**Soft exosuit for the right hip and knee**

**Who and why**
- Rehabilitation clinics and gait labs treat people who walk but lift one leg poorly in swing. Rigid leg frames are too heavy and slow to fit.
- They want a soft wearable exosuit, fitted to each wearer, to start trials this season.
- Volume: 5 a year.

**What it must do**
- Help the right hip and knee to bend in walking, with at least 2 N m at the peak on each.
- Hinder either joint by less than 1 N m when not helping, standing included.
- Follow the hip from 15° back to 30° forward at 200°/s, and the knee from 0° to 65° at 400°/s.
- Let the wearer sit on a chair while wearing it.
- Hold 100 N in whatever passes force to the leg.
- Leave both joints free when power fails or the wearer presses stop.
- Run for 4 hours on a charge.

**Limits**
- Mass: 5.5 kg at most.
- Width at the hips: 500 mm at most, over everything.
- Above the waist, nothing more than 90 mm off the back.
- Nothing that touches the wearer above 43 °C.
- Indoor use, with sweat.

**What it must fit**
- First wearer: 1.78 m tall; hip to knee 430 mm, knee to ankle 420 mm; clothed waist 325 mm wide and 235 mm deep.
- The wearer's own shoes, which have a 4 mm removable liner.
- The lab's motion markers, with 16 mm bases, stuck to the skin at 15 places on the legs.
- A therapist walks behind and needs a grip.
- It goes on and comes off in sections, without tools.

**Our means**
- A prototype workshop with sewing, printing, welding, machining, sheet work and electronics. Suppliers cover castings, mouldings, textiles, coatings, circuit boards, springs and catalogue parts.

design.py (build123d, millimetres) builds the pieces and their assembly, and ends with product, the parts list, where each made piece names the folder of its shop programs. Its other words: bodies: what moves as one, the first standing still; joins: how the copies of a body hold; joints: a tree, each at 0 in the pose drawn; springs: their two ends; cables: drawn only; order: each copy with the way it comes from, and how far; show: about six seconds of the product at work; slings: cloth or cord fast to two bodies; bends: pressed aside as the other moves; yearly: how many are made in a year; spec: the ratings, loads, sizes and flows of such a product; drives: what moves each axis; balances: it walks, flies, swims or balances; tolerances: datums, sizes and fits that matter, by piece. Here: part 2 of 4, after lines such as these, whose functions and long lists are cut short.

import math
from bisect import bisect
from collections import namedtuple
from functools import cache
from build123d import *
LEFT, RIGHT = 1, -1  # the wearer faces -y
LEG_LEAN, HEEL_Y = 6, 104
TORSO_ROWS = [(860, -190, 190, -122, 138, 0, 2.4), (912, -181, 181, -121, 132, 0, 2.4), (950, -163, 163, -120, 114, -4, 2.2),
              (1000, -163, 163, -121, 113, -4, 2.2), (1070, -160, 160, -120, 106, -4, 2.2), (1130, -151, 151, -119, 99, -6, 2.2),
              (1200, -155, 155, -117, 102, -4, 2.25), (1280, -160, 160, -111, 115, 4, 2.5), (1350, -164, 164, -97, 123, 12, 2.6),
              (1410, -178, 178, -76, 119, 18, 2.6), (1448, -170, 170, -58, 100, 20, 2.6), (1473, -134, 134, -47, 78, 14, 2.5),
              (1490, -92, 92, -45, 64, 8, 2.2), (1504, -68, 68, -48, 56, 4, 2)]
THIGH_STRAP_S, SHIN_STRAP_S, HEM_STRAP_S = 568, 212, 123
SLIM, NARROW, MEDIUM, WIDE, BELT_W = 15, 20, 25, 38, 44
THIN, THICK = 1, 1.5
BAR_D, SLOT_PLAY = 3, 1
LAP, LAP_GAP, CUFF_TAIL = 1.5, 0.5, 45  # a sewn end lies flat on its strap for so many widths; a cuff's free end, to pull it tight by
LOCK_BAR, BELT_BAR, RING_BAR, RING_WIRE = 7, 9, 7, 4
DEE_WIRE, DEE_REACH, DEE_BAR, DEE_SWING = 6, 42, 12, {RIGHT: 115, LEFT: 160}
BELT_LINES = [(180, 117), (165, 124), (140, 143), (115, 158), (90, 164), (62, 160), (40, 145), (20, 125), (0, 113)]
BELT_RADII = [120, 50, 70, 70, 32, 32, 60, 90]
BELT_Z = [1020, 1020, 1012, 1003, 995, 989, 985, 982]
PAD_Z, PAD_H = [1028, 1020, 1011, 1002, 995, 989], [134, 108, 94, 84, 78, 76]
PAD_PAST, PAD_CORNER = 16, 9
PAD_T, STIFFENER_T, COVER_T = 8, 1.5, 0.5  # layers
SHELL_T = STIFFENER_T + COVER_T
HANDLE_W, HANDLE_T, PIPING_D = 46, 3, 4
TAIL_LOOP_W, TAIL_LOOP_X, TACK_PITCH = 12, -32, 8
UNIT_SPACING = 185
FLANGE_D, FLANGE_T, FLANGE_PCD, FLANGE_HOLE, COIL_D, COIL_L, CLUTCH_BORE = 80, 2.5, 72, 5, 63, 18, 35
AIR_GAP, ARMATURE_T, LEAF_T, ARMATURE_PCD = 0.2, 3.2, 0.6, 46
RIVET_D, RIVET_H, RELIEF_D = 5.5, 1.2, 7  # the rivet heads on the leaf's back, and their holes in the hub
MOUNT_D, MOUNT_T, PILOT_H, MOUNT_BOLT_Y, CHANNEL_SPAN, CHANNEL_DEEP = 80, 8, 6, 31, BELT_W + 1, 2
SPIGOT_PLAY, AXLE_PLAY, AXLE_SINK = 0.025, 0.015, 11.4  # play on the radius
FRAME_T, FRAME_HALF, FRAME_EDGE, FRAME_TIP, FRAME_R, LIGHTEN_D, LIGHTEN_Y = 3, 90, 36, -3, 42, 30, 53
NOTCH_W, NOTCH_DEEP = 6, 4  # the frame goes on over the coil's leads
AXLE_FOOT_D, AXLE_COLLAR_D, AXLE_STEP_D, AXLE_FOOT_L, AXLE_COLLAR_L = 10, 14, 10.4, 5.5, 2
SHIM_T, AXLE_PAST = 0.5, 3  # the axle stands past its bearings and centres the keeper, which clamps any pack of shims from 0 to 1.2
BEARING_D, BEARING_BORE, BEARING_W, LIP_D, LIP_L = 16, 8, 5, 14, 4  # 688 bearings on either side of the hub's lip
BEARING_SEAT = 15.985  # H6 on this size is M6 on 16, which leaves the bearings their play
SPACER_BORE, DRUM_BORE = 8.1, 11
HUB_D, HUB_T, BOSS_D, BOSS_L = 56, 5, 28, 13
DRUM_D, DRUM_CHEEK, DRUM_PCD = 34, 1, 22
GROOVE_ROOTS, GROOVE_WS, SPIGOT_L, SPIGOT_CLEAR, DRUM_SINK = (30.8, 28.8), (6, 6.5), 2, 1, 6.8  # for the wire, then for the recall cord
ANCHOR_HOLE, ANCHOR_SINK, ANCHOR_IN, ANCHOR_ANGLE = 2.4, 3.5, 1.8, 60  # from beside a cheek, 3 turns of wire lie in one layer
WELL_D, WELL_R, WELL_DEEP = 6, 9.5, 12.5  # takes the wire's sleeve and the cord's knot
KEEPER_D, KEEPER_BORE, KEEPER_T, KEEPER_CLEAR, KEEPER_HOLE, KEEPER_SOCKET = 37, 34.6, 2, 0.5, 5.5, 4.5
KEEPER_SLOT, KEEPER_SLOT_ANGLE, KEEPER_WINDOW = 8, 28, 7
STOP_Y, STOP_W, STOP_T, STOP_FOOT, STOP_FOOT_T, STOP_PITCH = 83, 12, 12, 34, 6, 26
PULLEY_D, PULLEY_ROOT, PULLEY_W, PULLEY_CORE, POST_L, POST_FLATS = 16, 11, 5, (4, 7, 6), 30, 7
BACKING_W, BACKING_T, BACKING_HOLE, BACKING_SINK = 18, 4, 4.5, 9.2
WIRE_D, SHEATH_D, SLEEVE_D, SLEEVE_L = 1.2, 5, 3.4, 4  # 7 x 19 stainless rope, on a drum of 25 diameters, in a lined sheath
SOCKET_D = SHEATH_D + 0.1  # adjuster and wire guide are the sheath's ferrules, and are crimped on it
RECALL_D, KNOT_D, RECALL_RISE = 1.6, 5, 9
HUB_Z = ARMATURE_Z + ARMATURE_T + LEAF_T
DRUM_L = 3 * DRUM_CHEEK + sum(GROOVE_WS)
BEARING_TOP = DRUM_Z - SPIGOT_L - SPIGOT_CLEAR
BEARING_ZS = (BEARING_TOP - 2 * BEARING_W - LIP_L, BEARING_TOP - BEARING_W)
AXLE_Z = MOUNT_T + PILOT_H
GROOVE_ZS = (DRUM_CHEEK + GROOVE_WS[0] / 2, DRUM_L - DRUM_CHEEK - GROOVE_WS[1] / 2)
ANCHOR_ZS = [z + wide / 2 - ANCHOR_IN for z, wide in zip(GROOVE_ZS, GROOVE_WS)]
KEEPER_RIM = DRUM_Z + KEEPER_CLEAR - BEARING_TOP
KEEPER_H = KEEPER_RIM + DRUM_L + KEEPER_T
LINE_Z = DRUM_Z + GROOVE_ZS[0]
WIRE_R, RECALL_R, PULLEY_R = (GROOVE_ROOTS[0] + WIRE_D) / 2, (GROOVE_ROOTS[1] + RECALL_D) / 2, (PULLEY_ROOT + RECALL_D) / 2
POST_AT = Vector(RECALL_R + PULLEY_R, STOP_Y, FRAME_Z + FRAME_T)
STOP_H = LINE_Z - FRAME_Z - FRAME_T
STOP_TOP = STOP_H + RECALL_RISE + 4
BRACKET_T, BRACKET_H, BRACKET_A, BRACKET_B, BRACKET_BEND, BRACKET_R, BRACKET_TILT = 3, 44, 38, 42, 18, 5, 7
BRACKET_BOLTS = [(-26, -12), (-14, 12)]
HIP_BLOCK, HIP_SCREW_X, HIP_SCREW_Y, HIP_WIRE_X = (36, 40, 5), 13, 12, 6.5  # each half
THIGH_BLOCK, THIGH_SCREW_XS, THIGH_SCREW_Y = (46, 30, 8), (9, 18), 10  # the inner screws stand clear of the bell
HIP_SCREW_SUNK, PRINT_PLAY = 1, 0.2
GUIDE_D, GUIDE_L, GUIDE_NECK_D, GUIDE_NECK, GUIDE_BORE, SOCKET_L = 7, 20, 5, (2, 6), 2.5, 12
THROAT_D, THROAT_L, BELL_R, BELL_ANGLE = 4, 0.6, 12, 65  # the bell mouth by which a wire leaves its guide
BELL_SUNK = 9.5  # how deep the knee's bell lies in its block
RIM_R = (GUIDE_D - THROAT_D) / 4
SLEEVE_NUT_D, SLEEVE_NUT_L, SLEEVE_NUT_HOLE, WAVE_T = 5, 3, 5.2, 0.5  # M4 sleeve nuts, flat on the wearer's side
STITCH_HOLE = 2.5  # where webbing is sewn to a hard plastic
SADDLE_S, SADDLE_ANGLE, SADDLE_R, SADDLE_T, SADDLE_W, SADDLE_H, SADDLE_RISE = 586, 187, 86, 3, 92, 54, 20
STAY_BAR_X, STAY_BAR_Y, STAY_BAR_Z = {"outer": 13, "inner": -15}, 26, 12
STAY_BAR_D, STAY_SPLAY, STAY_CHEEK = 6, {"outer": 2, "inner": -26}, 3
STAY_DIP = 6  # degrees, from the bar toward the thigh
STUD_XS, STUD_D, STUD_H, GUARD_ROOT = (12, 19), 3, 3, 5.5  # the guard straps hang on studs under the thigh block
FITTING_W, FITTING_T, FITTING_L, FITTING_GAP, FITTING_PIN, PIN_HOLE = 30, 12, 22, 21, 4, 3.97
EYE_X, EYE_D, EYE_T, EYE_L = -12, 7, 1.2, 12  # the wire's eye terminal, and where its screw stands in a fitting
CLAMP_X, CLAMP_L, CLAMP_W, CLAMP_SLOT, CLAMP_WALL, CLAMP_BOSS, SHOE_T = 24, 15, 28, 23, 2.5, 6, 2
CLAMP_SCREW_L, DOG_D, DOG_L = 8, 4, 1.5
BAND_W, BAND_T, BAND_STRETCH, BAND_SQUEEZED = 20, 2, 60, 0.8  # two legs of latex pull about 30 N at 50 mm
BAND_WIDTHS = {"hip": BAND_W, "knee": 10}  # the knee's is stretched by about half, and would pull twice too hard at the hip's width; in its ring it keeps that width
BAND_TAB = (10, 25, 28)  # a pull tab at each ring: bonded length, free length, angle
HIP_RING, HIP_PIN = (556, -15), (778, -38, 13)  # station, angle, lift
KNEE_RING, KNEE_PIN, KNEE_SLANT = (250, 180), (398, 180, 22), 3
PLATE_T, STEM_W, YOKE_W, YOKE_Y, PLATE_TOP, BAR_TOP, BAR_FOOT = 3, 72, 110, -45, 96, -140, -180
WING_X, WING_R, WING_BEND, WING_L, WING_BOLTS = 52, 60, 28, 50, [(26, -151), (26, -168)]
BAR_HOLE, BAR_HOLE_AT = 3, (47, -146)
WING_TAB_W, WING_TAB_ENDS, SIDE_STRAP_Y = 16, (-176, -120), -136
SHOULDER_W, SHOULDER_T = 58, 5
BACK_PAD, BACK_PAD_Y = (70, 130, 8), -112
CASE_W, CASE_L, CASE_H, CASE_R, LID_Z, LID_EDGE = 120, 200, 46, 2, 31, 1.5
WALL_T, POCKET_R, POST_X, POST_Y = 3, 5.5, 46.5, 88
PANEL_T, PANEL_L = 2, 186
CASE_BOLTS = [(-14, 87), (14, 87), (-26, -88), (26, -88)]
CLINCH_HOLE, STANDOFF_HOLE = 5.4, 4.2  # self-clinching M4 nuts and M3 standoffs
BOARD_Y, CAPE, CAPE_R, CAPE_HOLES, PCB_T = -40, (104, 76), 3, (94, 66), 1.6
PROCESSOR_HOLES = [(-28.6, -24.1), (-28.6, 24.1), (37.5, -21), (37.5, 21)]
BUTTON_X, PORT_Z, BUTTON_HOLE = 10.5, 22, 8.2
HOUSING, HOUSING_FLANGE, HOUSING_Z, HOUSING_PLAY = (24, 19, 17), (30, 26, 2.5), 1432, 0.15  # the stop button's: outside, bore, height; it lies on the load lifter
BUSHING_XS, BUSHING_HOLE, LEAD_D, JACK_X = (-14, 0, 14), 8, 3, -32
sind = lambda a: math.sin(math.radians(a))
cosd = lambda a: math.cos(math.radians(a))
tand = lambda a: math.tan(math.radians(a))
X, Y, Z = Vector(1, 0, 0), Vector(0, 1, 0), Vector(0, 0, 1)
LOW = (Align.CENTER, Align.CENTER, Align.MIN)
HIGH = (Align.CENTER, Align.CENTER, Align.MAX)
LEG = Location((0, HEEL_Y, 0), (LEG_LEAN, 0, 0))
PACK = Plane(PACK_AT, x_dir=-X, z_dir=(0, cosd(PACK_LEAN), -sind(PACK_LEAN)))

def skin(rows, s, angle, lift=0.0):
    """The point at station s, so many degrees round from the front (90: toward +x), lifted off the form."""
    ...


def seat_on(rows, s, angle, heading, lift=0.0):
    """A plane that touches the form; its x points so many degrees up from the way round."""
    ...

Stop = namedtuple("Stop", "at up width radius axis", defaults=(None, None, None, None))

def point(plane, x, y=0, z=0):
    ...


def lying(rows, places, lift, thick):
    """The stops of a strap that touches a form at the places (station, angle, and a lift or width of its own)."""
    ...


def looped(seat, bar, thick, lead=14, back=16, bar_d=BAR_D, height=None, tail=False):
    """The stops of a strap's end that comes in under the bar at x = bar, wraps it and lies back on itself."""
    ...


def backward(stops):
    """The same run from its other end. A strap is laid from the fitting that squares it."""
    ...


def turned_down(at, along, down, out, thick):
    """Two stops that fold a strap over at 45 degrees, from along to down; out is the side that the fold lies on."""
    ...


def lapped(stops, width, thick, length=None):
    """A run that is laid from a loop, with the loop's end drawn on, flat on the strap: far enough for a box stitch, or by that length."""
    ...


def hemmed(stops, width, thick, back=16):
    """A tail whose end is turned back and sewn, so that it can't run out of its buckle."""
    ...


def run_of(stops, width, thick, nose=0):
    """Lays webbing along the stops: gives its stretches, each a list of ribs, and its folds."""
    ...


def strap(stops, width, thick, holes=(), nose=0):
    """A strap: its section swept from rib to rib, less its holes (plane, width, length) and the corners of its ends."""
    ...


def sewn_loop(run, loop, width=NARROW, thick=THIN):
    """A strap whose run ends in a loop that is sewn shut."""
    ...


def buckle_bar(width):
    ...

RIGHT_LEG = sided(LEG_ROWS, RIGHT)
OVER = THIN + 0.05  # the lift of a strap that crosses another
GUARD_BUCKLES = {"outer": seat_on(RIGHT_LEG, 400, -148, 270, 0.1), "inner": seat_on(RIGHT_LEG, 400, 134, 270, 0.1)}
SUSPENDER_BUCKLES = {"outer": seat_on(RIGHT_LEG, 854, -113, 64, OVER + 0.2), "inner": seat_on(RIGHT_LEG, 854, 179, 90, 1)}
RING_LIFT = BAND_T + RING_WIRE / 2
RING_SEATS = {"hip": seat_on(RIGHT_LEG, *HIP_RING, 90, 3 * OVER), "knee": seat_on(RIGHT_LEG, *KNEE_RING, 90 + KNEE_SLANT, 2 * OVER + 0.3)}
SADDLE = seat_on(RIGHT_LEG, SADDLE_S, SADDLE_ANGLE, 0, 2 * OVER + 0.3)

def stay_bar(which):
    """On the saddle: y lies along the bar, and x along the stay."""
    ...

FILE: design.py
def make_thigh_stay(which):
    """Runs from a bar on the saddle up the back of the thigh. It isn't sewn to the knit, and comes off with the thigh strap."""
    run = {"outer": [(786, -127), (745, -141), (700, -150)], "inner": [(786, 170), (745, 161), (700, 157)]}[which]
    bar = Plane(SADDLE.location * stay_bar(which) * Rot(0, STAY_DIP, 0) * Pos(-STAY_BAR_D, 0, -STAY_BAR_D))
    return sewn_loop(lying(RIGHT_LEG, run, 0.2, THIN)[:-1], looped(bar, STAY_BAR_D, THIN, 44, 8, STAY_BAR_D, STAY_BAR_D))


def make_suspender(which):
    """Hangs a thigh stay from the waistband.

    The outer pair is polyester webbing, and holds the saddle against the knee line: from the hip's axis, its length stays within 4 over the stride.
    The inner pair crosses the seat, and only steadies the saddle: it is soft woven elastic, which gives 51 at each step with about 5 N, and doubles its length for sitting.
    """
    lock = SUSPENDER_BUCKLES[which]
    run = {"outer": [(764, -133.5), (800, -126)], "inner": [(764, 165), (800, 174)]}[which]
    loop = looped(lock, -buckle_bar(NARROW), THIN, 14, 16, tail=True)
    drop = {"outer": 125, "inner": 111}[which]  # the outer tail ends above a marker
    hang = loop[-1].at + lock.z_dir * 9 - lock.x_dir * 36
    tail = [Stop(hang, lock.z_dir), Stop(hang - Vector(0, sind(LEG_LEAN), cosd(LEG_LEAN)) * (drop - 58), lock.z_dir)]
    return strap(backward(lying(RIGHT_LEG, run, OVER + 0.2, THIN)[:-1] + loop + [stop._replace(axis=lock.y_dir) for stop in tail]), NARROW, THIN)


def make_guard_strap(which):
    """Hangs by two melted holes on the studs under the thigh block, runs to a buckle on the calf, and keeps the anchor from riding up."""
    way, z = {"outer": 1, "inner": -1}[which], SADDLE_RISE + THIN / 2
    seat, lock, bar = SADDLE, GUARD_BUCKLES[which], -buckle_bar(SLIM)
    start = Stop(point(seat, way * GUARD_ROOT, 0, z), seat.z_dir)
    fold = turned_down(point(seat, way * (THIGH_BLOCK[0] / 2 + 13), 0, z), seat.x_dir * way, -seat.y_dir, seat.z_dir, THIN)
    slack = Stop(fold[1].at - seat.y_dir * 30, seat.z_dir), Stop(point(lock, -85, 0, 12), lock.z_dir)
    loop, tail = looped(lock, bar, THIN, 26, 16, tail=True), Stop(point(lock, bar - CUFF_TAIL, 0, 12), lock.z_dir)
    holes = [(Plane(point(seat, way * x, 0, z), z_dir=seat.z_dir), STUD_D, STUD_D) for x in STUD_XS]
    return strap([start, *fold, *slack, *loop, tail], SLIM, THIN, holes)


@cache
def line_seat(line):
    """The plane of a band: its origin is the fitting's pin, and x runs to the ring's bar. With the band's length."""
    ring, pin = RING_SEATS[line], skin(RIGHT_LEG, *{"hip": HIP_PIN, "knee": KNEE_PIN}[line])
    bar = point(ring, RING_BAR, 0, RING_LIFT)
    pin -= ring.y_dir * (pin - bar).dot(ring.y_dir)
    along = (bar - pin).normalized()
    return Plane(pin, x_dir=along, z_dir=ring.y_dir.cross(along)), (bar - pin).length


def make_band(line):
    """A latex strip, doubled round the ring's open bar. Both halves go round the fitting's pin together, which takes the pull off their ends in the clamp."""
    length, radius, layer = line_seat(line)[1], (RING_WIRE + BAND_T) / 2, BAND_T + 0.1
    near, far = CLAMP_X - CLAMP_L / 2 - 2, CLAMP_X + CLAMP_L / 2 + 3
    ease = lambda x, z: Stop(Vector(x, 0, z), Z, None, 12, Y)
    wrap = lambda x, z, r=radius: Stop(Vector(x, 0, z), Z, None, r, Y)

    def round_pin(r, z):
        return [Stop(Vector(far + 8, 0, z), Z), ease(near, z), ease(5, r), wrap(-r, r, r), wrap(-r, -r, r), ease(5, -r), ease(near, -z)]
    # The loop is as wide as the ring takes, which guides it sideways; a narrower band tapers beside it
    loop = [stop._replace(width=BAND_W) for stop in (ease(length - 12, -radius), wrap(length + radius, -radius), wrap(length + radius, radius), ease(length - 2 * BAND_TAB[0], radius))]
    taper = lambda x, z: [ease(x, z)] if BAND_WIDTHS[line] < BAND_W else []
    round_ring = taper(length - 27, -1.5 * layer) + loop + taper(length - 35, 1.3) + [ease(length - 60, -layer / 2)]
    return strap(round_pin(radius + layer, 1.5 * layer) + round_ring + round_pin(radius, layer / 2)[::-1], BAND_WIDTHS[line], BAND_T)


def make_band_tab():
    """Bonded on a band at its ring, to unhook the band by."""
    bonded, free, angle = BAND_TAB
    return strap([Stop(Vector(0, 0, BAND_T / 2), Z), Stop(Vector(-bonded, 0, BAND_T / 2), Z, None, 8, Y),
                  Stop(Vector(-bonded - free * cosd(angle), 0, BAND_T / 2 + free * sind(angle)), Z)], BAND_W, BAND_T)


def band_tab_place(line):
    seat, length = line_seat(line)
    return LEG * seat.location * Pos(length, 0, RING_WIRE / 2 + BAND_T)


# ---------------------------------------------------------------- belt
OUTSIDE = PAD_T + SHELL_T
BELT_BUCKLE = Plane((0, -BELT_LINES[-1][1] - OUTSIDE, BELT_Z[-1]), x_dir=X, z_dir=-Y)


def outward(side, angle):
    return Vector(side * sind(angle), -cosd(angle))


def belt_corner(side, k, lift, z):
    (a, p), (b, q) = BELT_LINES[k: k + 2]
    along = (q + lift - (p + lift) * cosd(a - b)) / sind(a - b)
    return outward(side, a) * (p + lift) + outward(side, a - 90) * along + Z * z


def belt_side(side, lift, heights, widths=None):
    return [Stop(belt_corner(side, k, lift, z), outward(side, BELT_LINES[k][0]), widths and widths[k], BELT_RADII[k] + lift, Z) for k, z in enumerate(heights)]


def unit_seat(side):
    """The left unit serves the knee and faces down; the right one serves the hip and is turned half round."""
    angle, reach = BELT_LINES[1]
    along = (UNIT_SPACING / 2 - (reach + OUTSIDE + LINE_Z) * sind(angle)) / -cosd(angle)
    round_way = outward(side, angle - 90)
    return Plane(outward(side, angle) * (reach + OUTSIDE) + round_way * along + Z * BELT_Z[0], x_dir=-round_way, z_dir=outward(side, angle))


UNITS = {"knee": unit_seat(LEFT), "hip": unit_seat(RIGHT)}
BRACKET = Plane(belt_corner(RIGHT, 5, OUTSIDE + THICK, BELT_Z[5]), x_dir=outward(RIGHT, BELT_LINES[5][0] - 90), z_dir=outward(RIGHT, BELT_LINES[5][0]))
BRACKET = Plane(BRACKET.location * Rot(0, 0, -BRACKET_TILT) * Pos(-1, 0))


def belt_holes(lift, slot, round_d):
    """Holes for the two units and the hip bracket, in the layer whose middle lies at that lift."""
    at = lambda seat, x, y, z: Plane(point(seat, x, y, z), x_dir=seat.x_dir, z_dir=seat.z_dir)
    holes = [(at(BRACKET, x, y, lift - OUTSIDE - THICK), round_d, round_d) for x, y in BRACKET_BOLTS]
    for seat in UNITS.values():
        if slot == "window":
            holes.append((at(seat, 0, 0, lift - OUTSIDE), BACKING_W + 1, 2 * MOUNT_BOLT_Y + BACKING_W + 1))
        elif slot:
            holes += [(at(seat, 0, y, lift - OUTSIDE), slot, slot) for y in (-MOUNT_BOLT_Y, MOUNT_BOLT_Y)]
    return holes


def pad_layer(lift, thick, holes):
    halves = []
    for side in (RIGHT, LEFT):
        run = belt_side(side, lift, PAD_Z, PAD_H)
        halves.append(run + [Stop(run[-1].at + outward(side, BELT_LINES[6][0] - 90) * (PAD_PAST + lift * tand(11) + 4) - Z * 2, outward(side, BELT_LINES[6][0]), PAD_H[-1])])
    return strap(halves[0][::-1] + halves[1], PAD_H[0], thick, holes, PAD_CORNER)


def make_belt_pad():
    return pad_layer(PAD_T / 2, PAD_T, belt_holes(PAD_T / 2, "window", 12))


def make_belt_stiffener():
    return pad_layer(PAD_T + STIFFENER_T / 2, STIFFENER_T, belt_holes(PAD_T + STIFFENER_T / 2, BACKING_HOLE, SLEEVE_NUT_HOLE))


def make_belt_cover():
    return pad_layer(OUTSIDE - COVER_T / 2, COVER_T, belt_holes(OUTSIDE - COVER_T / 2, BACKING_HOLE, SLEEVE_NUT_HOLE))


def make_belt_webbing():
    lift, seat = OUTSIDE + THICK / 2, BELT_BUCKLE
    fixed, pulled = looped(seat, BELT_BAR, THICK, 22, 14), looped(seat, -BELT_BAR, THICK, tail=True)[1:3]
    fold = turned_down(point(seat, -62, 0, 1.5 * THICK + BAR_D), -X, -Z, -Y, THICK)
    tail = [Stop(fold[1].at - Z * 40, -Y), Stop(fold[1].at + Vector(-12, -14, -100), -Y), Stop(fold[1].at + Vector(-44, -30, -212), -Y)]
    run = lapped(backward(fixed) + belt_side(LEFT, lift, BELT_Z)[::-1] + belt_side(RIGHT, lift, BELT_Z) + pulled + fold + tail, BELT_W, THICK)
    return strap(hemmed(run, BELT_W, THICK), BELT_W, THICK, belt_holes(lift, None, SLEEVE_NUT_HOLE))


def make_tail_loop():
    """An elastic loop that keeps the belt's tail from working back through the buckle."""
    r, side, low, high = 1.5 * THIN, BELT_W / 2 + THIN, -THIN / 2 - 0.1, 2 * THICK + BAR_D + THIN / 2 + 0.1
    corner = lambda y, z: Stop(Vector(0, y, z), None, None, r, X)
    return strap([Stop(Vector(0, 0.3, low), Z), corner(side, low), corner(side, high), corner(-side, high), corner(-side, low), Stop(Vector(0, -0.3, low), Z)], TAIL_LOOP_W, THIN)


def dee_seat(side):
    """On the belt's side; x runs rearward."""
    rear, front = (belt_corner(side, k, OUTSIDE + THICK, BELT_Z[k]) for k in (3, 4))
    return Plane(front, x_dir=rear - front, z_dir=outward(side, 90))


def dee_place(side):
    return dee_seat(side).location * Pos(DEE_BAR, 0, DEE_WIRE / 2 + THICK) * Rot(0, DEE_SWING[side] - 180, 0)


def make_dee_keeper(side):
    """Wound round a D-ring's bar. Both layers run rearward with the belt, and are box-stitched and bar-tacked to it."""
    loop = looped(dee_seat(side), DEE_BAR, THICK, back=12, bar_d=DEE_WIRE)[1:]

    def layer(lift):
        rear, corner = belt_side(side, OUTSIDE + THICK + lift, BELT_Z)[2:4]
        past = LAP * BELT_W - (corner.at - loop[-1].at).length
        return [Stop(corner.at + (rear.at - corner.at).normalized() * past, corner.up), corner]
    return strap(layer(THICK / 2) + loop[:2] + [loop[2]._replace(radius=8, axis=loop[1].axis)] + layer(1.5 * THICK + LAP_GAP)[::-1], BELT_W, THICK)


def handle_stops():
    y, top, foot = BELT_LINES[0][1] + OUTSIDE + THICK + HANDLE_T / 2, 1108, 928
    fold = lambda out, z, r: Stop(Vector(0, y + out, z), Y, None, r, X)
    return [Stop(Vector(0, y, BELT_Z[0] + 0.5), Y), fold(0, top, 7), fold(19, top, 7), fold(26, BELT_Z[0], 400), fold(17, foot, 6), fold(0, foot, 6), Stop(Vector(0, y, BELT_Z[0] - 0.5), Y)]


def make_rescue_handle():
    """Both ends are sewn to the belt's load webbing."""
    return strap(handle_stops(), HANDLE_W, HANDLE_T)


# ---------------------------------------------------------------- harness
CHEST_Z, CHEST_LIFT, WAIST_STRAP_Z, SHOULDER_SEAM_Z = 1400, 2, 1126, 1425


def wing_seat(side):
    """The outer face of a wing of the back plate; x runs to its tip."""
    way = -side
    at = point(PACK, way * (WING_X + (WING_R + PLATE_T) * sind(WING_BEND)), 0, -(WING_R + PLATE_T) * (1 - cosd(WING_BEND)))
    return Plane(at, x_dir=PACK.x_dir * way * cosd(WING_BEND) - PACK.z_dir * sind(WING_BEND), z_dir=PACK.x_dir * way * sind(WING_BEND) + PACK.z_dir * cosd(WING_BEND))


def wing_point(side, x, y, z):
    seat = wing_seat(side)
    return seat.origin + seat.x_dir * x + PACK.y_dir * y + seat.z_dir * z


def wing_bolt_seats(side, z):
    return [Plane(wing_point(side, x, y, z), x_dir=wing_seat(side).x_dir, z_dir=wing_seat(side).z_dir) for x, y in WING_BOLTS]


SHOULDER_RUN = [(1436, 146, 2.5, 58), (1468, 125, 2.3, 56), (1480, 92, 2.3, 56), (1462, 52, 2.3, 58), (1420, 40, 1.5, 60), (1380, 44, 2, 60), (1336, 55, 4, 54)]
SHOULDER_TIP = (180, -54, 1286)


def shoulder_stops(side):
    root = [Stop(point(PACK, -side * x, y, -PLATE_T - SHOULDER_T / 2), PACK.z_dir, SHOULDER_W) for x, y in ((32, -22), (66, 66))]
    run = lying(TORSO_ROWS, [(s, side * a, lift, wide) for s, a, lift, wide in SHOULDER_RUN], 0, SHOULDER_T)
    return root + run[1:-1] + [Stop(Vector(side * SHOULDER_TIP[0], *SHOULDER_TIP[1:]), run[-1].up, 38)]


def make_shoulder_strap(side):
    return strap(shoulder_stops(side), SHOULDER_W, SHOULDER_T, nose=15)


@cache
def shoulder_ribs(side):
    """Ribs along the outer face of a shoulder strap."""
    ribs = [rib for stretch in run_of(shoulder_stops(side), SHOULDER_W, SHOULDER_T, 15)[0] for rib in stretch[1:]]
    return [rib._replace(at=rib.at + rib.up * SHOULDER_T / 2) for rib in ribs]


def shoulder_seat(side, z):
    """A plane on the front of a shoulder strap at that height; x runs down it."""
    ribs = shoulder_ribs(side)
    a, b = next((a, b) for a, b in zip(ribs, ribs[1:]) if a.at.Z >= z > b.at.Z)
    t = (a.at.Z - z) / (a.at.Z - b.at.Z)
    up, along = (a.up * (1 - t) + b.up * t).normalized(), b.at - a.at
    return Plane(a.at + along * t, x_dir=along - up * along.dot(up), z_dir=up)


def shoulder_lock(side):
    seat = shoulder_seat(side, 1345)
    return Plane(seat.offset(0.3).location * Rot(0, 0, -side * 16))


def load_lifter_stops(side):
    ribs = [r for r in shoulder_ribs(side) if r.at.Z > (1440 if r.at.Y > 0 else 1372)]
    picks = ribs[::3]
    stops = [Stop(picks[0].at + picks[0].up * THIN / 2, picks[0].up)]
    for a, b in zip(picks, picks[1:]):
        middle, up = (a.at + b.at) / 2, (a.up + b.up).normalized()
        stops.append(Stop(middle + up * ((b.at - a.at).dot(a.up - b.up) * -0.25 + THIN / 2 + 0.2), b.up))
    return lapped(backward(stops + looped(shoulder_lock(side), -LOCK_BAR, THIN, 18, 7)), NARROW, THIN)


def make_load_lifter(side):
    """Webbing sewn along the shoulder strap, down to its ladder lock."""
    return strap(load_lifter_stops(side), NARROW, THIN)


def housing_seat():
    """On the front of the right shoulder strap, just clear of the load lifter wherever that lies under the flange."""
    seat, (long, wide, _), heights = shoulder_seat(RIGHT, HOUSING_Z), HOUSING_FLANGE, []
    for ribs in run_of(load_lifter_stops(RIGHT), NARROW, THIN)[0]:
        for a, b in zip(ribs, ribs[1:]):
            for k in range(-10, 11):
                start, end = (seat.to_local_coords(rib.at + rib.across * (rib.half * k / 10)) for rib in (a, b))
                for t in range(13):
                    x, y, z = (p + (q - p) * t / 12 for p, q in ((start.X, end.X), (start.Y, end.Y), (start.Z, end.Z)))
                    if abs(x) < long / 2 + 0.5 and abs(y) < wide / 2 + 0.5 and math.hypot(x, y) > HOUSING[1] / 2 - 0.5:
                        heights.append(z)
    return seat.offset(max(heights) + THIN / 2 + HOUSING_PLAY)


def make_wing_tab():
    """Lies in the wing's face, with the pack's y."""
    with BuildPart() as part:
        with BuildSketch():
            with Locations((0, sum(WING_TAB_ENDS) / 2)):
                RectangleRounded(WING_TAB_W, WING_TAB_ENDS[1] - WING_TAB_ENDS[0], 1)
            with Locations([(0, y) for _, y in WING_BOLTS]):
                Circle(2.25, mode=Mode.SUBTRACT)
        extrude(amount=THIN)
    return part.part


def wing_tab_place(side):
    out = wing_seat(side).z_dir
    return Plane(wing_point(side, WING_BOLTS[0][0], 0, 0), x_dir=PACK.y_dir.cross(out), z_dir=out).location


def make_side_strap(side):
    seat, lock, root = wing_seat(side), shoulder_lock(side), wing_point(side, WING_BOLTS[0][0], SIDE_STRAP_Y, 1.5 * THIN)
    along = seat.x_dir * cosd(20) + PACK.y_dir * sind(20)
    start = [Stop(root - along * 5, seat.z_dir), Stop(root + along * 34, seat.z_dir, None, 25, PACK.y_dir)]
    run = lying(TORSO_ROWS, [(1213, side * 119, 6), (1233, side * 99, 3), (1256, side * 80, 4)], 0, THIN)
    loop = looped(lock, LOCK_BAR, THIN, 52, 26, tail=True)
    hang = loop[-1].at + lock.z_dir * 4 + lock.x_dir * 12 - Z * 30
    return strap(start + run[1:-1] + loop + [Stop(hang, lock.z_dir), Stop(hang + Vector(side * 4, -4, -125), lock.z_dir)], NARROW, THIN)


CHEST_BUCKLE = Plane((-45, -92, CHEST_Z), x_dir=X, z_dir=(0, -cosd(18), sind(18)))
WAIST_BUCKLE = seat_on(TORSO_ROWS, WAIST_STRAP_Z, 44, 0, 1.5)


def make_chest_strap(side):
    """Its root lies across the load lifter, and is sewn through it and the shoulder strap."""
    seat, pad = CHEST_BUCKLE, shoulder_seat(side, CHEST_Z)
    start = [Stop(pad.origin + pad.y_dir * pad.y_dir.dot(X * -side) * reach + pad.z_dir * CHEST_LIFT, pad.z_dir) for reach in (-NARROW / 2 - 2, 33)]
    if side == RIGHT:
        return sewn_loop(start, looped(seat, -buckle_bar(NARROW), THIN, 14, 7))
    loop = looped(seat, buckle_bar(NARROW), THIN, 70, tail=True)[:3]
    fold = turned_down(point(seat, 50, 0, 1.5 * THIN + BAR_D), X, -seat.y_dir, seat.z_dir, THIN)
    tail = [Stop(fold[1].at - seat.y_dir * 75, -Y), Stop(Vector(-2, -128, 1270), -Y), Stop(Vector(-8, -133, 1196), -Y)]
    return strap(hemmed(start + loop + fold + tail, NARROW - 2, THIN), NARROW - 2, THIN)


def make_waist_strap(side):
    inside, middle = -PLATE_T - THICK / 2, sum(y for _, y in WING_BOLTS) / 2
    start = [Stop(wing_point(side, x, middle, inside), wing_seat(side).z_dir) for x in (WING_BOLTS[0][0] + 6, WING_L + 14)]
    if side == LEFT:
        run = lying(TORSO_ROWS, [(1156, 118, 6), (1142, 94, 2.5), (1130, 72, 1.5)], 0, THICK)
        return sewn_loop(start + run[1:-1], looped(WAIST_BUCKLE, buckle_bar(WIDE), THICK, 16, 8), WIDE, THICK)
    run = lying(TORSO_ROWS, [(1156, -118, 6), (1143, -92, 2.5), (1134, -68), (1129, -44), (1127, -20), (WAIST_STRAP_Z, 0), (WAIST_STRAP_Z, 18)], 0.8, THICK)
    seat = WAIST_BUCKLE
    loop = looped(seat, -buckle_bar(WIDE), THICK, 10, tail=True)[:3]
    fold = turned_down(point(seat, -buckle_bar(WIDE) - 26, 0, 1.5 * THICK + BAR_D), -seat.x_dir, -seat.y_dir, seat.z_dir, THICK)
    tail = [Stop(fold[1].at - seat.y_dir * 36, seat.z_dir), Stop(Vector(70, -134, 1020), outward(LEFT, 20)), Stop(Vector(78, -134, 866), outward(LEFT, 20))]
    return strap(start + run[1:-1] + loop + fold + tail, WIDE, THICK)


# ---------------------------------------------------------------- standard parts
def turned(profile):
    """A piece of revolution about z, from its half section (radius, z)."""
    with BuildPart() as part:
        with BuildSketch(Plane.XZ):
            Polygon(*profile, align=None)
        revolve(axis=Axis.Z)
    return part.part


def make_screw(kind, d, length):
    head, high, key = {"ISO7380": {3: (5.7, 1.65, 2), 4: (7.6, 2.2, 2.5), 5: (9.5, 2.75, 3)},
                       "ISO10642": {3: (6.72, 1.86, 2), 4: (8.96, 2.48, 2.5), 5: (11.2, 3.1, 3)}, "ISO4028": {6: (6, 0, 3)}}[kind][d]
    tip = [(0, -length), (d * 0.38, -length), (d / 2, d * 0.12 - length)]
    if kind == "ISO4028":
        tip = [(0, -length), (DOG_D / 2, -length), (DOG_D / 2, DOG_L - length), (d / 2, DOG_L - length)]
    top = {"ISO7380": [(d / 2, 0), (head / 2, 0), (head / 2, high * 0.15), (head * 0.43, high * 0.5), (head * 0.33, high * 0.8), (head * 0.21, high), (0, high)],
           "ISO10642": [(d / 2, -high), (head / 2, 0), (0, 0)], "ISO4028": [(d / 2, 0), (0, 0)]}[kind]
    with BuildPart() as part:
        add(turned(tip + top))
        with BuildSketch(Plane.XY.offset(top[-1][1])):
            RegularPolygon(key / 2, 6, major_radius=False)
        extrude(amount=-d * 0.4, mode=Mode.SUBTRACT)
    return part.part


def make_nut(d, flats, high):
    with BuildPart() as part:
        with BuildSketch():
            RegularPolygon(flats / 2, 6, major_radius=False)
            Circle(d / 2, mode=Mode.SUBTRACT)
        extrude(amount=high)
    return part.part


def make_ring(bore, outside, high, align=LOW):
    """A washer, shim, insert, sleeve or bearing ring."""
    with BuildPart() as part:
        Cylinder(outside / 2, high, align=align)
        Cylinder(bore / 2, high, align=align, mode=Mode.SUBTRACT)
    return part.part


def make_clinch_nut():
    return turned([(2, -0.9), (CLINCH_HOLE / 2, -0.9), (CLINCH_HOLE / 2, 0), (3.95, 0), (3.95, 2), (2, 2)])


def make_sleeve_nut():
    return turned([(2, -1.5), (4, -1.5), (5, -0.5), (5, 0), (SLEEVE_NUT_D / 2, 0), (SLEEVE_NUT_D / 2, SLEEVE_NUT_L), (2, SLEEVE_NUT_L)])


def make_pulley_sheave():
    bore, root, rim, half = PULLEY_CORE[1] / 2 + 0.2, PULLEY_ROOT / 2, PULLEY_D / 2, PULLEY_W / 2
    return turned([(bore, -half), (rim, -half), (rim, 0.5 - half), (root, -RECALL_D / 2), (root, RECALL_D / 2), (rim, half - 0.5), (rim, half), (bore, half)])


def make_wire_eye():
    """Swaged on the wire, which leaves toward -x."""
    with BuildPart() as part:
        Cylinder(EYE_D / 2, EYE_T)
        with BuildSketch(Plane.YZ.offset(-EYE_L)):
            Circle(SLEEVE_D / 2)
            Circle(WIRE_D / 2, mode=Mode.SUBTRACT)
        extrude(amount=EYE_L - EYE_D / 2 - 1)
        with Locations((-EYE_D / 2, 0)):
            Box(2.4, SLEEVE_D - 0.4, EYE_T)
        Hole(1.6)
    return part.part


def make_dowel():
    # One end is knurled to 4.2, and bites into its ear; drawn smooth
    r = FITTING_PIN / 2
    return turned([(0, 0), (r - 0.4, 0), (r, 0.4), (r, FITTING_W - 0.4), (r - 0.4, FITTING_W), (0, FITTING_W)])


def make_adjuster():
    """M6 threaded end of a Bowden sheath; its head is crimped on."""
    return turned([(1.3, -20), (2.6, -20), (3, -19.6), (3, 0), (4.5, 0), (4.5, 4), (3.5, 5), (3.5, SOCKET_L + 3), (SOCKET_D / 2, SOCKET_L + 3), (SOCKET_D / 2, 3), (1.3, 3)])


# ---------------------------------------------------------------- clutch unit
def flange_holes():
    return PolarLocations(FLANGE_PCD / 2, 4, 45)


def armature_holes():
    return PolarLocations(ARMATURE_PCD / 2, 3, 30)


def rivet_places():
    return PolarLocations(ARMATURE_PCD / 2, 3, 90)


def drum_holes():
    return PolarLocations(DRUM_PCD / 2, 3, 0)


def make_coil_body():
    with BuildPart() as part:
        Cylinder(FLANGE_D / 2, FLANGE_T, align=LOW)
        Cylinder(COIL_D / 2, COIL_L, align=LOW)
        Hole(CLUTCH_BORE / 2)
        with flange_holes():
            Hole(FLANGE_HOLE / 2)
    return part.part


def make_armature():
    with BuildPart() as part:
        add(make_ring(CLUTCH_BORE, COIL_D, ARMATURE_T))
        with armature_holes():
            Hole(3.4)
    return part.part


def make_armature_leaf():
    # Riveted to the armature between its screws, where it flexes by the air gap; drawn flat
    with BuildPart() as part:
        add(make_ring(CLUTCH_BORE + 1, HUB_D, LEAF_T))
        with armature_holes():
            Hole(1.6)
        with rivet_places():
            Cylinder(RIVET_D / 2, LEAF_T + RIVET_H, align=LOW)
    return part.part


def make_clutch_mount():
    top = MOUNT_T + PILOT_H
    pilot = CLUTCH_BORE / 2 - SPIGOT_PLAY
    with BuildPart() as part:
        add(turned([(0, 0), (MOUNT_D / 2 - 0.5, 0), (MOUNT_D / 2, 0.5), (MOUNT_D / 2, MOUNT_T - 0.5), (MOUNT_D / 2 - 0.5, MOUNT_T), (pilot, MOUNT_T),
                    (pilot, top - 1), (pilot - 1, top), (0, top)]))
        Box(MOUNT_D, CHANNEL_SPAN, CHANNEL_DEEP, align=LOW, mode=Mode.SUBTRACT)  # clears the belt's load webbing
        with Locations((0, 0, top)):
            Hole(AXLE_FOOT_D / 2, PILOT_H)
            Cone(AXLE_FOOT_D / 2, AXLE_FOOT_D / 2 + 0.5, 0.5, align=HIGH, mode=Mode.SUBTRACT)
        with Locations(Plane((0, 0, CHANNEL_DEEP), z_dir=-Z)):
            CounterSinkHole(2.75, AXLE_SINK / 2, counter_sink_angle=90)
        with Locations(*flange_holes(), (0, MOUNT_BOLT_Y), (0, -MOUNT_BOLT_Y)):
            Hole(2)
    return part.part


AXLE_SHOULDER = BEARING_ZS[0] - SHIM_T - AXLE_Z
AXLE_TIP = BEARING_TOP + AXLE_PAST - AXLE_Z
AXLE_THREAD = 10


def make_axle():
    """Drilled through, and tapped M5 at both ends."""
    foot, collar, step, journal, z0 = AXLE_FOOT_D / 2 - AXLE_PLAY, AXLE_COLLAR_D / 2, AXLE_STEP_D / 2, BEARING_BORE / 2, -AXLE_FOOT_L
    return turned([(2.5, z0), (foot - 0.5, z0), (foot, z0 + 0.5), (foot, 0), (collar, 0), (collar, AXLE_COLLAR_L), (step, AXLE_COLLAR_L), (step, AXLE_SHOULDER),
                   (journal, AXLE_SHOULDER), (journal, AXLE_TIP - 0.4), (journal - 0.4, AXLE_TIP), (2.5, AXLE_TIP), (2.5, AXLE_TIP - AXLE_THREAD),
                   (2.1, AXLE_TIP - AXLE_THREAD), (2.1, z0 + AXLE_THREAD), (2.5, z0 + AXLE_THREAD)])


LIP_FOOT, LIP_TOP = BEARING_ZS[0] + BEARING_W - HUB_Z, BEARING_ZS[1] - HUB_Z
DRUM_THREAD, DRUM_DRILLED = 6, 8.5


def make_armature_hub():
    """Light, so that the recall cord can turn it at walking speed. The lip between its bearings holds it both ways."""
    bore, rim, boss = BEARING_SEAT / 2, HUB_D / 2, BOSS_D / 2
    with BuildPart() as part:
        add(turned([(bore + 0.4, -BOSS_L), (boss - 0.5, -BOSS_L), (boss, 0.5 - BOSS_L), (boss, 0), (rim, 0), (rim, HUB_T - 0.5), (rim - 0.5, HUB_T), (bore + 0.4, HUB_T),
                    (bore, HUB_T - 0.4), (bore, LIP_TOP), (LIP_D / 2, LIP_TOP), (LIP_D / 2, LIP_FOOT), (bore, LIP_FOOT), (bore, 0.4 - BOSS_L)]))
        with armature_holes():
            Hole(1.5)
        with rivet_places():
            Hole(RELIEF_D / 2)
        with Locations((0, 0, HUB_T)), drum_holes():
            Hole(1.5, DRUM_THREAD)
            Hole(1.25, DRUM_DRILLED)
    return part.part

def make_bearing_spacer():
    """Between the inner rings, and faced to the length of the hub's lip."""
    return make_ring(SPACER_BORE, AXLE_STEP_D, LIP_L)


def anchor_seats():
    """Where the wire and the recall cord enter the floors of their grooves."""
    return [Plane((0, 0, z), z_dir=(cosd(ANCHOR_ANGLE), sind(ANCHOR_ANGLE), 0)).offset(root / 2) for z, root in zip(ANCHOR_ZS, GROOVE_ROOTS)]


def drum_well():
    return PolarLocations(WELL_R, 1, ANCHOR_ANGLE)


def make_drum():
    """Two grooves: the lower takes the wire, the upper the recall cord. Both end in a well beside the bore."""
    rim, spigot = DRUM_D / 2, BEARING_SEAT / 2 - SPIGOT_PLAY
    grooves = [p for z, wide, root in zip(GROOVE_ZS, GROOVE_WS, GROOVE_ROOTS) for p in ((rim, z - wide / 2), (root / 2, z - wide / 2), (root / 2, z + wide / 2), (rim, z + wide / 2))]
    with BuildPart() as part:
        add(turned([(DRUM_BORE / 2, -SPIGOT_L), (spigot - 0.3, -SPIGOT_L), (spigot, 0.3 - SPIGOT_L), (spigot, 0), (rim, 0), *grooves,
                    (rim, DRUM_L), (DRUM_BORE / 2, DRUM_L)]))
        with Locations((0, 0, DRUM_L)):
            with drum_holes():
                CounterSinkHole(1.7, DRUM_SINK / 2, counter_sink_angle=90)
            with drum_well():
                Hole(WELL_D / 2, WELL_DEEP)
        for seat, root in zip(anchor_seats(), GROOVE_ROOTS):
            with Locations(seat):
                CounterSinkHole(ANCHOR_HOLE / 2, ANCHOR_SINK / 2, root / 2 - WELL_R, counter_sink_angle=118)  # eased by a drill's point, which passes between the cheeks
    return part.part


def keeper_slots():
    """Toward the sheath stop for the wire, and toward the pulley for the recall cord."""
    return [Rot(0, 0, way * KEEPER_SLOT_ANGLE) for way in (-1, 1)]


def make_drum_keeper():
    """A cup that stands still over the drum, and keeps slack turns in their grooves. Its stem clamps the bearings' inner rings; its slots pass over the wound lines."""
    stem, floor = AXLE_STEP_D / 2, KEEPER_H - KEEPER_T
    with BuildPart() as part:
        add(turned([(SPACER_BORE / 2, 0), (stem, 0), (stem, floor), (KEEPER_BORE / 2, floor), (KEEPER_BORE / 2, KEEPER_RIM), (KEEPER_D / 2, KEEPER_RIM),
                    (KEEPER_D / 2, KEEPER_H - 0.5), (KEEPER_D / 2 - 0.5, KEEPER_H), (0, KEEPER_H), (0, KEEPER_SOCKET), (SPACER_BORE / 2, KEEPER_SOCKET)]))
        with Locations(keeper_slots()), Locations((KEEPER_D / 2, 0)):
            Box(KEEPER_SLOT, KEEPER_SLOT, floor, align=LOW, mode=Mode.SUBTRACT)
        with Locations((0, 0, KEEPER_H)):
            CounterSinkHole(KEEPER_HOLE / 2, AXLE_SINK / 2, counter_sink_angle=90)
            with drum_holes():
                Hole(KEEPER_WINDOW / 2, KEEPER_T)
    return part.part


def stop_bolts():
    return [(WIRE_R + way * STOP_PITCH / 2, -STOP_Y) for way in (-1, 1)]


def clutch_frame_outline():
    with BuildSketch() as sketch:
        with BuildLine():
            FilletPolyline((FRAME_TIP, -FRAME_HALF + 14), (FRAME_TIP, -FRAME_HALF), (FRAME_EDGE, -FRAME_HALF), (FRAME_EDGE, FRAME_HALF), (FRAME_TIP, FRAME_HALF),
                           (FRAME_TIP, FRAME_HALF - 14), (-FRAME_R - 13, 0), radius=[20, 3, 3, 3, 3, 20, FRAME_R + 8], close=True)
        make_face()
        Circle(COIL_D / 2 + 0.25, mode=Mode.SUBTRACT)
        SlotOverall(COIL_D + 2 * NOTCH_DEEP, NOTCH_W, rotation=90, mode=Mode.SUBTRACT)
        with Locations((WIRE_R, LIGHTEN_Y), (WIRE_R, -LIGHTEN_Y)):
            Circle(LIGHTEN_D / 2, mode=Mode.SUBTRACT)
        with Locations(*flange_holes(), (POST_AT.X, POST_AT.Y)):
            Circle(2.25, mode=Mode.SUBTRACT)
        with Locations(stop_bolts()):
            Circle(1.7, mode=Mode.SUBTRACT)
    return sketch.sketch


def make_clutch_frame():
    with BuildPart() as part:
        extrude(clutch_frame_outline(), FRAME_T)
    return part.part


def sheath_stop_outline():
    foot, post, top = STOP_FOOT / 2, STOP_W / 2, STOP_TOP
    with BuildSketch() as sketch:
        with BuildLine():
            FilletPolyline((-foot, 0), (foot, 0), (foot, STOP_FOOT_T), (post, STOP_FOOT_T), (post, top), (-post, top), (-post, STOP_FOOT_T), (-foot, STOP_FOOT_T),
                           radius=[0.5, 0.5, 0.5, 3.2, 4, 4, 3.2, 0.5], close=True)
        make_face()
    return sketch.sketch


def make_sheath_stop():
    """Holds the sheath and, above it, the recall cord's knot. Lies on its side: y is its height on the frame."""
    with BuildPart() as part:
        extrude(sheath_stop_outline(), STOP_T / 2, both=True)
        with Locations((0, STOP_H)):
            Hole(3)
        with Locations((0, STOP_H + RECALL_RISE)):
            Hole(ANCHOR_HOLE / 2)
        with Locations(Plane.XZ), Locations((-STOP_PITCH / 2, 0), (STOP_PITCH / 2, 0)):
            Hole(1.7)
    return part.part


def backing_outline():
    with BuildSketch() as sketch:
        SlotOverall(2 * MOUNT_BOLT_Y + BACKING_W, BACKING_W, rotation=90)
    return sketch.sketch


def mount_bolts():
    """On the wearer's side of a backing plate."""
    return [Plane((0, y, 0), z_dir=-Z) for y in (-MOUNT_BOLT_Y, MOUNT_BOLT_Y)]


def make_backing_plate():
    with BuildPart() as part:
        extrude(backing_outline(), BACKING_T)
        with Locations(mount_bolts()):
            CounterSinkHole(BACKING_HOLE / 2, BACKING_SINK / 2, counter_sink_angle=90)
    return part.part


def make_backing_pad():
    """Closed-cell foam that fills the belt pad's window over the sunk screws, and keeps the coil's heat off the wearer."""
    with BuildPart() as part:
        extrude(backing_outline(), PAD_T - BACKING_T)
    return part.part


# ---------------------------------------------------------------- sheath anchors and band fittings
def bent_plate(first, second, at, angle, radius, thick, high):
    """The bend that starts at x = at between two flats, and the second flat, which falls away toward -z. high: from y, to y."""
    pivot = Axis((at, 0, -radius), Y)
    with BuildPart() as part:
        extrude(first, thick, dir=Z)
        with BuildSketch(Plane.YZ.offset(at)):
            with Locations((sum(high) / 2, thick / 2)):
                Rectangle(high[1] - high[0], thick)
        revolve(axis=pivot, revolution_arc=angle)
        add(extrude(second.moved(Pos(at, 0)), thick, dir=Z, mode=Mode.PRIVATE).rotate(pivot, angle))
    return part.part


def hip_screws():
    return [(x, y) for x in (-HIP_SCREW_X, 0, HIP_SCREW_X) for y in (-HIP_SCREW_Y, HIP_SCREW_Y)]


HIP_BLOCK_X = BRACKET_B - HIP_BLOCK[0] / 2 - 1
HIP_SEAT = Plane(BRACKET.location * Pos(0, 0, -BRACKET_R) * Rot(0, BRACKET_BEND, 0) * Pos(HIP_BLOCK_X, 0, BRACKET_R + BRACKET_T))


def bracket_flats():
    """The flat that is bolted to the belt, and the one that carries the hip block."""
    with BuildSketch() as first:
        Rectangle(BRACKET_A, BRACKET_H, align=(Align.MAX, Align.CENTER))
        fillet(first.vertices().group_by(Axis.X)[0], 4)
        with Locations(BRACKET_BOLTS):
            Circle(2.25, mode=Mode.SUBTRACT)
    with BuildSketch() as second:
        Rectangle(BRACKET_B, BRACKET_H, align=(Align.MIN, Align.CENTER))
        fillet(second.vertices().group_by(Axis.X)[-1], 4)
    return first.sketch, second.sketch


def make_hip_bracket():
    with BuildPart() as part:
        add(bent_plate(*bracket_flats(), 0, BRACKET_BEND, BRACKET_R, BRACKET_T, (-BRACKET_H / 2, BRACKET_H / 2)))
        with Locations(BRACKET.location.inverse() * HIP_SEAT.location), Locations(hip_screws()):
            Cylinder(1.5, BRACKET_T, align=HIGH, mode=Mode.SUBTRACT)
    return part.part


def bell(angle, deep=0):
    """A point (radius, z) of a wire guide's bell mouth, or so deep in its wall. The throat lies at z = 0."""
    return THROAT_D / 2 + BELL_R - (BELL_R - deep) * cosd(angle), (deep - BELL_R) * sind(angle)


RIM_AT = bell(BELL_ANGLE, RIM_R)
MOUTH_D, MOUTH_L = 2 * (RIM_AT[0] + RIM_R), RIM_R - RIM_AT[1]


def make_wire_guide():
    """The sheath enters from +z, and the wire leaves over a bell mouth of 20 diameters with a round rim. Its neck lies in a split block, and may turn there with the sheath."""
    # Crimped on the sheath; drawn round
    body, neck, wall, (z0, z1), floor = GUIDE_D / 2, GUIDE_NECK_D / 2, 2 * RIM_R, GUIDE_NECK, GUIDE_L - SOCKET_L
    with BuildPart() as part:
        with BuildSketch(Plane.XZ):
            with BuildLine():
                for deep in (0, wall):
                    ThreePointArc(bell(0, deep), bell(BELL_ANGLE / 2, deep), bell(BELL_ANGLE, deep))
                ThreePointArc(bell(BELL_ANGLE), (RIM_AT[0], -MOUTH_L), bell(BELL_ANGLE, wall))
                Polyline(bell(0, wall), (body, z0), (neck, z0), (neck, z1), (body, z1), (body, GUIDE_L), (SOCKET_D / 2, GUIDE_L),
                         (SOCKET_D / 2, floor), (GUIDE_BORE / 2, floor), (GUIDE_BORE / 2, THROAT_L), (THROAT_D / 2, THROAT_L), bell(0))
            make_face()
        revolve(axis=Axis.Z)
    return part.part


def guide_place(block, x, z):
    """Where a guide lies: on a split face at that z, with its mouth at the block's lower end."""
    return Plane((x, BELL_SUNK * (block == THIGH_BLOCK) - block[1] / 2, z), z_dir=Y).location


def guide_seat(place, behind=1):
    """The room of a guide and its sheath; a collar stands in the neck."""
    body, neck, mouth, sheath = (d / 2 + PRINT_PLAY for d in (GUIDE_D, GUIDE_NECK_D, MOUTH_D, SHEATH_D))
    z0, z1, top = GUIDE_NECK[0] + PRINT_PLAY, GUIDE_NECK[1] - PRINT_PLAY, GUIDE_L + behind
    flare = [bell(angle, 2 * RIM_R + PRINT_PLAY) for angle in (BELL_ANGLE + 5, BELL_ANGLE / 2, 0)]
    with BuildPart() as part:
        with BuildSketch(Plane.XZ):
            with BuildLine():
                ThreePointArc(*flare)
                Polyline(flare[-1], (body, z0), (neck, z0), (neck, z1), (body, z1), (body, top), (sheath, top), (sheath, 3 * GUIDE_L), (0, 3 * GUIDE_L),
                         (0, -2 * MOUTH_L), (mouth + RIM_R, -2 * MOUTH_L), flare[0])
            make_face()
        revolve(axis=Axis.Z)
    return place * part.part


def split_block(size, screws, guide):
    """Half of the clamp that holds a wire guide."""
    with BuildPart() as part:
        with BuildSketch():
            RectangleRounded(*size[:2], 4)
        extrude(amount=size[2])
        if guide.position.Z == 0:
            chamfer(part.edges().group_by(Axis.Z)[-1], 1)
        with Locations(screws):
            Hole(1.7)
        add(guide_seat(guide), mode=Mode.SUBTRACT)
    return part.part


def make_hip_base():
    return split_block(HIP_BLOCK, hip_screws(), guide_place(HIP_BLOCK, HIP_WIRE_X, HIP_BLOCK[2]))


def make_hip_block():
    with BuildPart() as part:
        add(split_block(HIP_BLOCK, hip_screws(), guide_place(HIP_BLOCK, HIP_WIRE_X, 0)))
        with Locations((0, 0, HIP_BLOCK[2])), Locations(hip_screws()):
            Hole(3.1, HIP_SCREW_SUNK)
    return part.part


def thigh_screws():
    return [(i * x, j * THIGH_SCREW_Y) for x in THIGH_SCREW_XS for i in (-1, 1) for j in (-1, 1)]


def guard_studs():
    return [(way * x, 0) for x in STUD_XS for way in (-1, 1)]


def make_thigh_block():
    """Caps the knee's wire guide, and the studs that the guard straps hang on."""
    with BuildPart() as part:
        add(split_block(THIGH_BLOCK, thigh_screws(), guide_place(THIGH_BLOCK, 0, 0)))
        with Locations([(way * (GUARD_ROOT - 0.5 + THIGH_BLOCK[0] / 2), 0) for way in (-1, 1)]):
            Box(THIGH_BLOCK[0], SLIM + 2 * PRINT_PLAY, THIN, align=LOW, mode=Mode.SUBTRACT)
        with Locations(guard_studs()):
            Cylinder(STUD_D / 2 + 2 * PRINT_PLAY, STUD_H + 0.5, align=LOW, mode=Mode.SUBTRACT)
    return part.part


def make_stay_lug():
    """A bar between two cheeks, for the loop of a thigh stay, which leaves toward +x."""
    r, half = STAY_BAR_D / 2, (NARROW + SLOT_PLAY) / 2
    with BuildPart() as part:
        with BuildSketch(Plane.XZ.offset(half), Plane.XZ.offset(-half - STAY_CHEEK)):
            Polygon((r + 1, r + 0.5), (-16, r + 0.5), (-16, -STAY_BAR_Z - 2), (-6, -STAY_BAR_Z - 2), (r + 1, -r), align=None)
        extrude(amount=STAY_CHEEK)
        Cylinder(r, 2 * half + STAY_CHEEK, rotation=(90, 0, 0))
    return part.part


def make_thigh_saddle():
    """The stays pull it up at nearly the height at which the sheath pushes it down, so it doesn't tip."""
    wide, high, _ = THIGH_BLOCK
    lugs = [stay_bar(which) * make_stay_lug() for which in STAY_SPLAY]
    seat = guide_seat(guide_place(THIGH_BLOCK, 0, SADDLE_RISE), behind=3)  # runs out through the sloping face
    with BuildPart() as part:
        with BuildSketch(Plane.XZ):
            with Locations((0, -SADDLE_R)):
                Circle(SADDLE_R + SADDLE_T)
        extrude(amount=SADDLE_H, both=True)
        with BuildSketch():
            RectangleRounded(SADDLE_W, SADDLE_H, 10)
        extrude(amount=SADDLE_R / 2, both=True, mode=Mode.INTERSECT)
        with BuildSketch(Plane.XY.offset(-4)):
            RectangleRounded(wide + 12, high + 16, 8)
        with BuildSketch(Plane.XY.offset(SADDLE_RISE)):
            RectangleRounded(wide, high, 4)
        loft()
        add(lugs)
        with Locations((0, 0, -SADDLE_R)):
            Cylinder(SADDLE_R, 2 * SADDLE_H, rotation=(90, 0, 0), mode=Mode.SUBTRACT)
            with Locations((0, -SADDLE_H / 2, 0)):  # the lower edge turns away from the hamstrings
                Cone(SADDLE_R, SADDLE_R + SADDLE_T / 2, 2 * SADDLE_T, rotation=(90, 0, 0), align=HIGH, mode=Mode.SUBTRACT)
        with BuildSketch(Plane.XY.offset(SADDLE_RISE - 10)):
            RectangleRounded(wide + 1, high + 2, 4)
        extrude(amount=-SADDLE_RISE, mode=Mode.SUBTRACT)
        add(seat, mode=Mode.SUBTRACT)
        with Locations((0, 0, SADDLE_RISE)):
            with Locations(thigh_screws()):
                Hole(2, 6)
            with Locations(guard_studs()):
                Cylinder(STUD_D / 2, STUD_H, align=LOW)
        with Locations([(way * (SADDLE_W / 2 - 9), THIGH_STRAP_S - SADDLE_S + 4) for way in (-1, 1)]), GridLocations(6, 6, 2, 3):
            Hole(STITCH_HOLE / 2)
    return part.part


def make_band_fitting():
    """A clevis: x runs toward the band, and the pin lies along y. The wire's eye is screwed to it for good."""
    with BuildPart() as part:
        with BuildSketch():
            with BuildLine():
                FilletPolyline((6, -FITTING_W / 2), (6, FITTING_W / 2), (-FITTING_L, FITTING_W / 2), (-FITTING_L, -FITTING_W / 2), radius=[1.5, 1.5, 9, 9], close=True)
            make_face()
            with Locations((0.5, 0)):
                Rectangle(15, FITTING_GAP, mode=Mode.SUBTRACT)
        extrude(amount=FITTING_T / 2, both=True)
        with Locations(Plane.XZ):
            Hole(PIN_HOLE / 2)
        with Locations((EYE_X, 0, -EYE_T / 2)):
            Cylinder(EYE_D / 2 + 0.5, FITTING_T, align=LOW, mode=Mode.SUBTRACT)
            Hole(2)
        with Locations((EYE_X - EYE_D / 2, 0, -SLEEVE_D / 2 - 0.3)):
            Box(EYE_L, SLEEVE_D + 1, FITTING_T, align=(Align.MAX, Align.CENTER, Align.MIN), mode=Mode.SUBTRACT)
    return part.part


CLAMP_LOW = -2 * BAND_T * BAND_SQUEEZED  # the floor of the clamp's window; four layers of band are squeezed against it
CLAMP_HIGH = CLAMP_LOW + 4 * BAND_T + SHOE_T + 0.4


def band_clamp_outline():
    with BuildSketch() as sketch:
        with BuildLine():
            low, high = CLAMP_LOW - CLAMP_WALL, CLAMP_HIGH + CLAMP_BOSS
            FilletPolyline((-CLAMP_W / 2, low), (CLAMP_W / 2, low), (CLAMP_W / 2, high), (-CLAMP_W / 2, high), radius=[3, 3, 9, 9], close=True)
        make_face()
        with Locations((0, (CLAMP_LOW + CLAMP_HIGH) / 2)):
            RectangleRounded(CLAMP_SLOT, CLAMP_HIGH - CLAMP_LOW, 1.6, mode=Mode.SUBTRACT)
    return sketch.sketch


def make_band_clamp():
    """z runs along the band."""
    with BuildPart() as part:
        extrude(band_clamp_outline(), CLAMP_L / 2, both=True)
        Cylinder(3, 20, rotation=(-90, 0, 0), align=LOW, mode=Mode.SUBTRACT)
    return part.part


def make_clamp_shoe():
    """The set screw's dog point stands in its hole, and keeps it in the clamp."""
    with BuildPart() as part:
        with BuildSketch():
            RectangleRounded(CLAMP_L, BAND_W, 1.5)
            Circle(DOG_D / 2 + 0.1, mode=Mode.SUBTRACT)
        extrude(amount=SHOE_T)
    return part.part


# ---------------------------------------------------------------- backpack
def back_plate_flats():
    """Half of the flat middle, and a wing."""
    with BuildSketch() as middle:
        with BuildLine():
            FilletPolyline((WING_X, BAR_TOP), (STEM_W / 2, BAR_TOP + 4), (STEM_W / 2, YOKE_Y - 30), (YOKE_W / 2, YOKE_Y), (YOKE_W / 2, PLATE_TOP), (0, PLATE_TOP), radius=10)
            Polyline((0, PLATE_TOP), (0, BAR_FOOT), (WING_X, BAR_FOOT), (WING_X, BAR_TOP))
        make_face()
        with Locations((YOKE_W / 2 - 19, 4)), GridLocations(8, 20, 4, 2):  # for a shoulder strap
            Circle(STITCH_HOLE / 2, mode=Mode.SUBTRACT)
        with Locations(BAR_HOLE_AT):
            Circle(BAR_HOLE / 2, mode=Mode.SUBTRACT)
    with BuildSketch() as wing:
        with BuildLine():
            FilletPolyline((0, BAR_TOP), (WING_L, BAR_TOP - 4), (WING_L, BAR_FOOT + 2), (0, BAR_FOOT), radius=6)
            Line((0, BAR_FOOT), (0, BAR_TOP))
        make_face()
        with Locations(WING_BOLTS):
            Circle(SLEEVE_NUT_HOLE / 2, mode=Mode.SUBTRACT)
        with Locations((WING_L - 9, (BAR_TOP + BAR_FOOT) / 2 - 1)), GridLocations(6, 7, 2, 4):  # for a waist strap
            Circle(STITCH_HOLE / 2, mode=Mode.SUBTRACT)
    return middle.sketch, wing.sketch


def make_back_plate():
    with BuildPart() as part:
        add(bent_plate(*back_plate_flats(), WING_X, WING_BEND, WING_R, PLATE_T, (BAR_FOOT, BAR_TOP)))
        mirror(about=Plane.YZ)
        with Locations(CASE_BOLTS):
            Hole(2.25)
    return part.part


def make_back_pad():
    with BuildPart() as part:
        with BuildSketch():
            with Locations((0, BACK_PAD_Y)):
                RectangleRounded(*BACK_PAD[:2], 10)
            with Locations(CASE_BOLTS):
                Circle(5, mode=Mode.SUBTRACT)
        extrude(amount=BACK_PAD[2])
    return part.part


def corners(x, y):
    return [(i * x, j * y) for i in (-1, 1) for j in (-1, 1)]


def cape_holes():
    return [(x, BOARD_Y + y) for x, y in corners(CAPE_HOLES[0] / 2, CAPE_HOLES[1] / 2)]


def processor_holes():
    return [(x, BOARD_Y + y) for x, y in PROCESSOR_HOLES]


def end_wall(way, x):
    """The outer face of the case's top (1) or bottom (-1) wall, at a port."""
    return Plane((x, way * CASE_L / 2, PORT_Z), x_dir=X, z_dir=Y * way)


def case_outline():
    """Each long side steps in for its panel."""
    with BuildSketch() as sketch:
        RectangleRounded(CASE_W, CASE_L, CASE_R)
        with Locations([(way * (CASE_W / 2 - PANEL_T + POCKET_R + 1), 0) for way in (-1, 1)]):
            RectangleRounded(2 * POCKET_R + 2, PANEL_L + 2 * POCKET_R, POCKET_R, mode=Mode.SUBTRACT)  # the rebate runs out in the cutter's radius
    return sketch.sketch


def end_wall_line():
    """The inside of the top wall and its two posts, from side to side."""
    side, wall = CASE_W / 2 + 2, CASE_L / 2 - WALL_T
    with BuildLine() as line:
        FilletPolyline((side, POST_Y), (POST_X, POST_Y), (POST_X, wall), (-POST_X, wall), (-POST_X, POST_Y), (-side, POST_Y), radius=[2, POCKET_R, POCKET_R, 2])
    return line.wire()


def case_pocket():
    """The room between the two end walls; it is open toward both long sides."""
    wall = end_wall_line()
    with BuildSketch() as sketch:
        with BuildLine():
            add(wall)
            Polyline(wall @ 0, ((wall @ 0).X, 0), ((wall @ 1).X, 0), wall @ 1)
        make_face()
        mirror(about=Plane.XZ)
    return sketch.sketch


def floor_holes():
    return {CLINCH_HOLE: CASE_BOLTS, STANDOFF_HOLE: cape_holes() + processor_holes()}


def port_holes():
    return [(end_wall(1, -BUTTON_X), BUTTON_HOLE), (end_wall(1, BUTTON_X), BUSHING_HOLE), *((end_wall(-1, x), BUSHING_HOLE) for x in BUSHING_XS), (end_wall(-1, JACK_X), BUTTON_HOLE)]
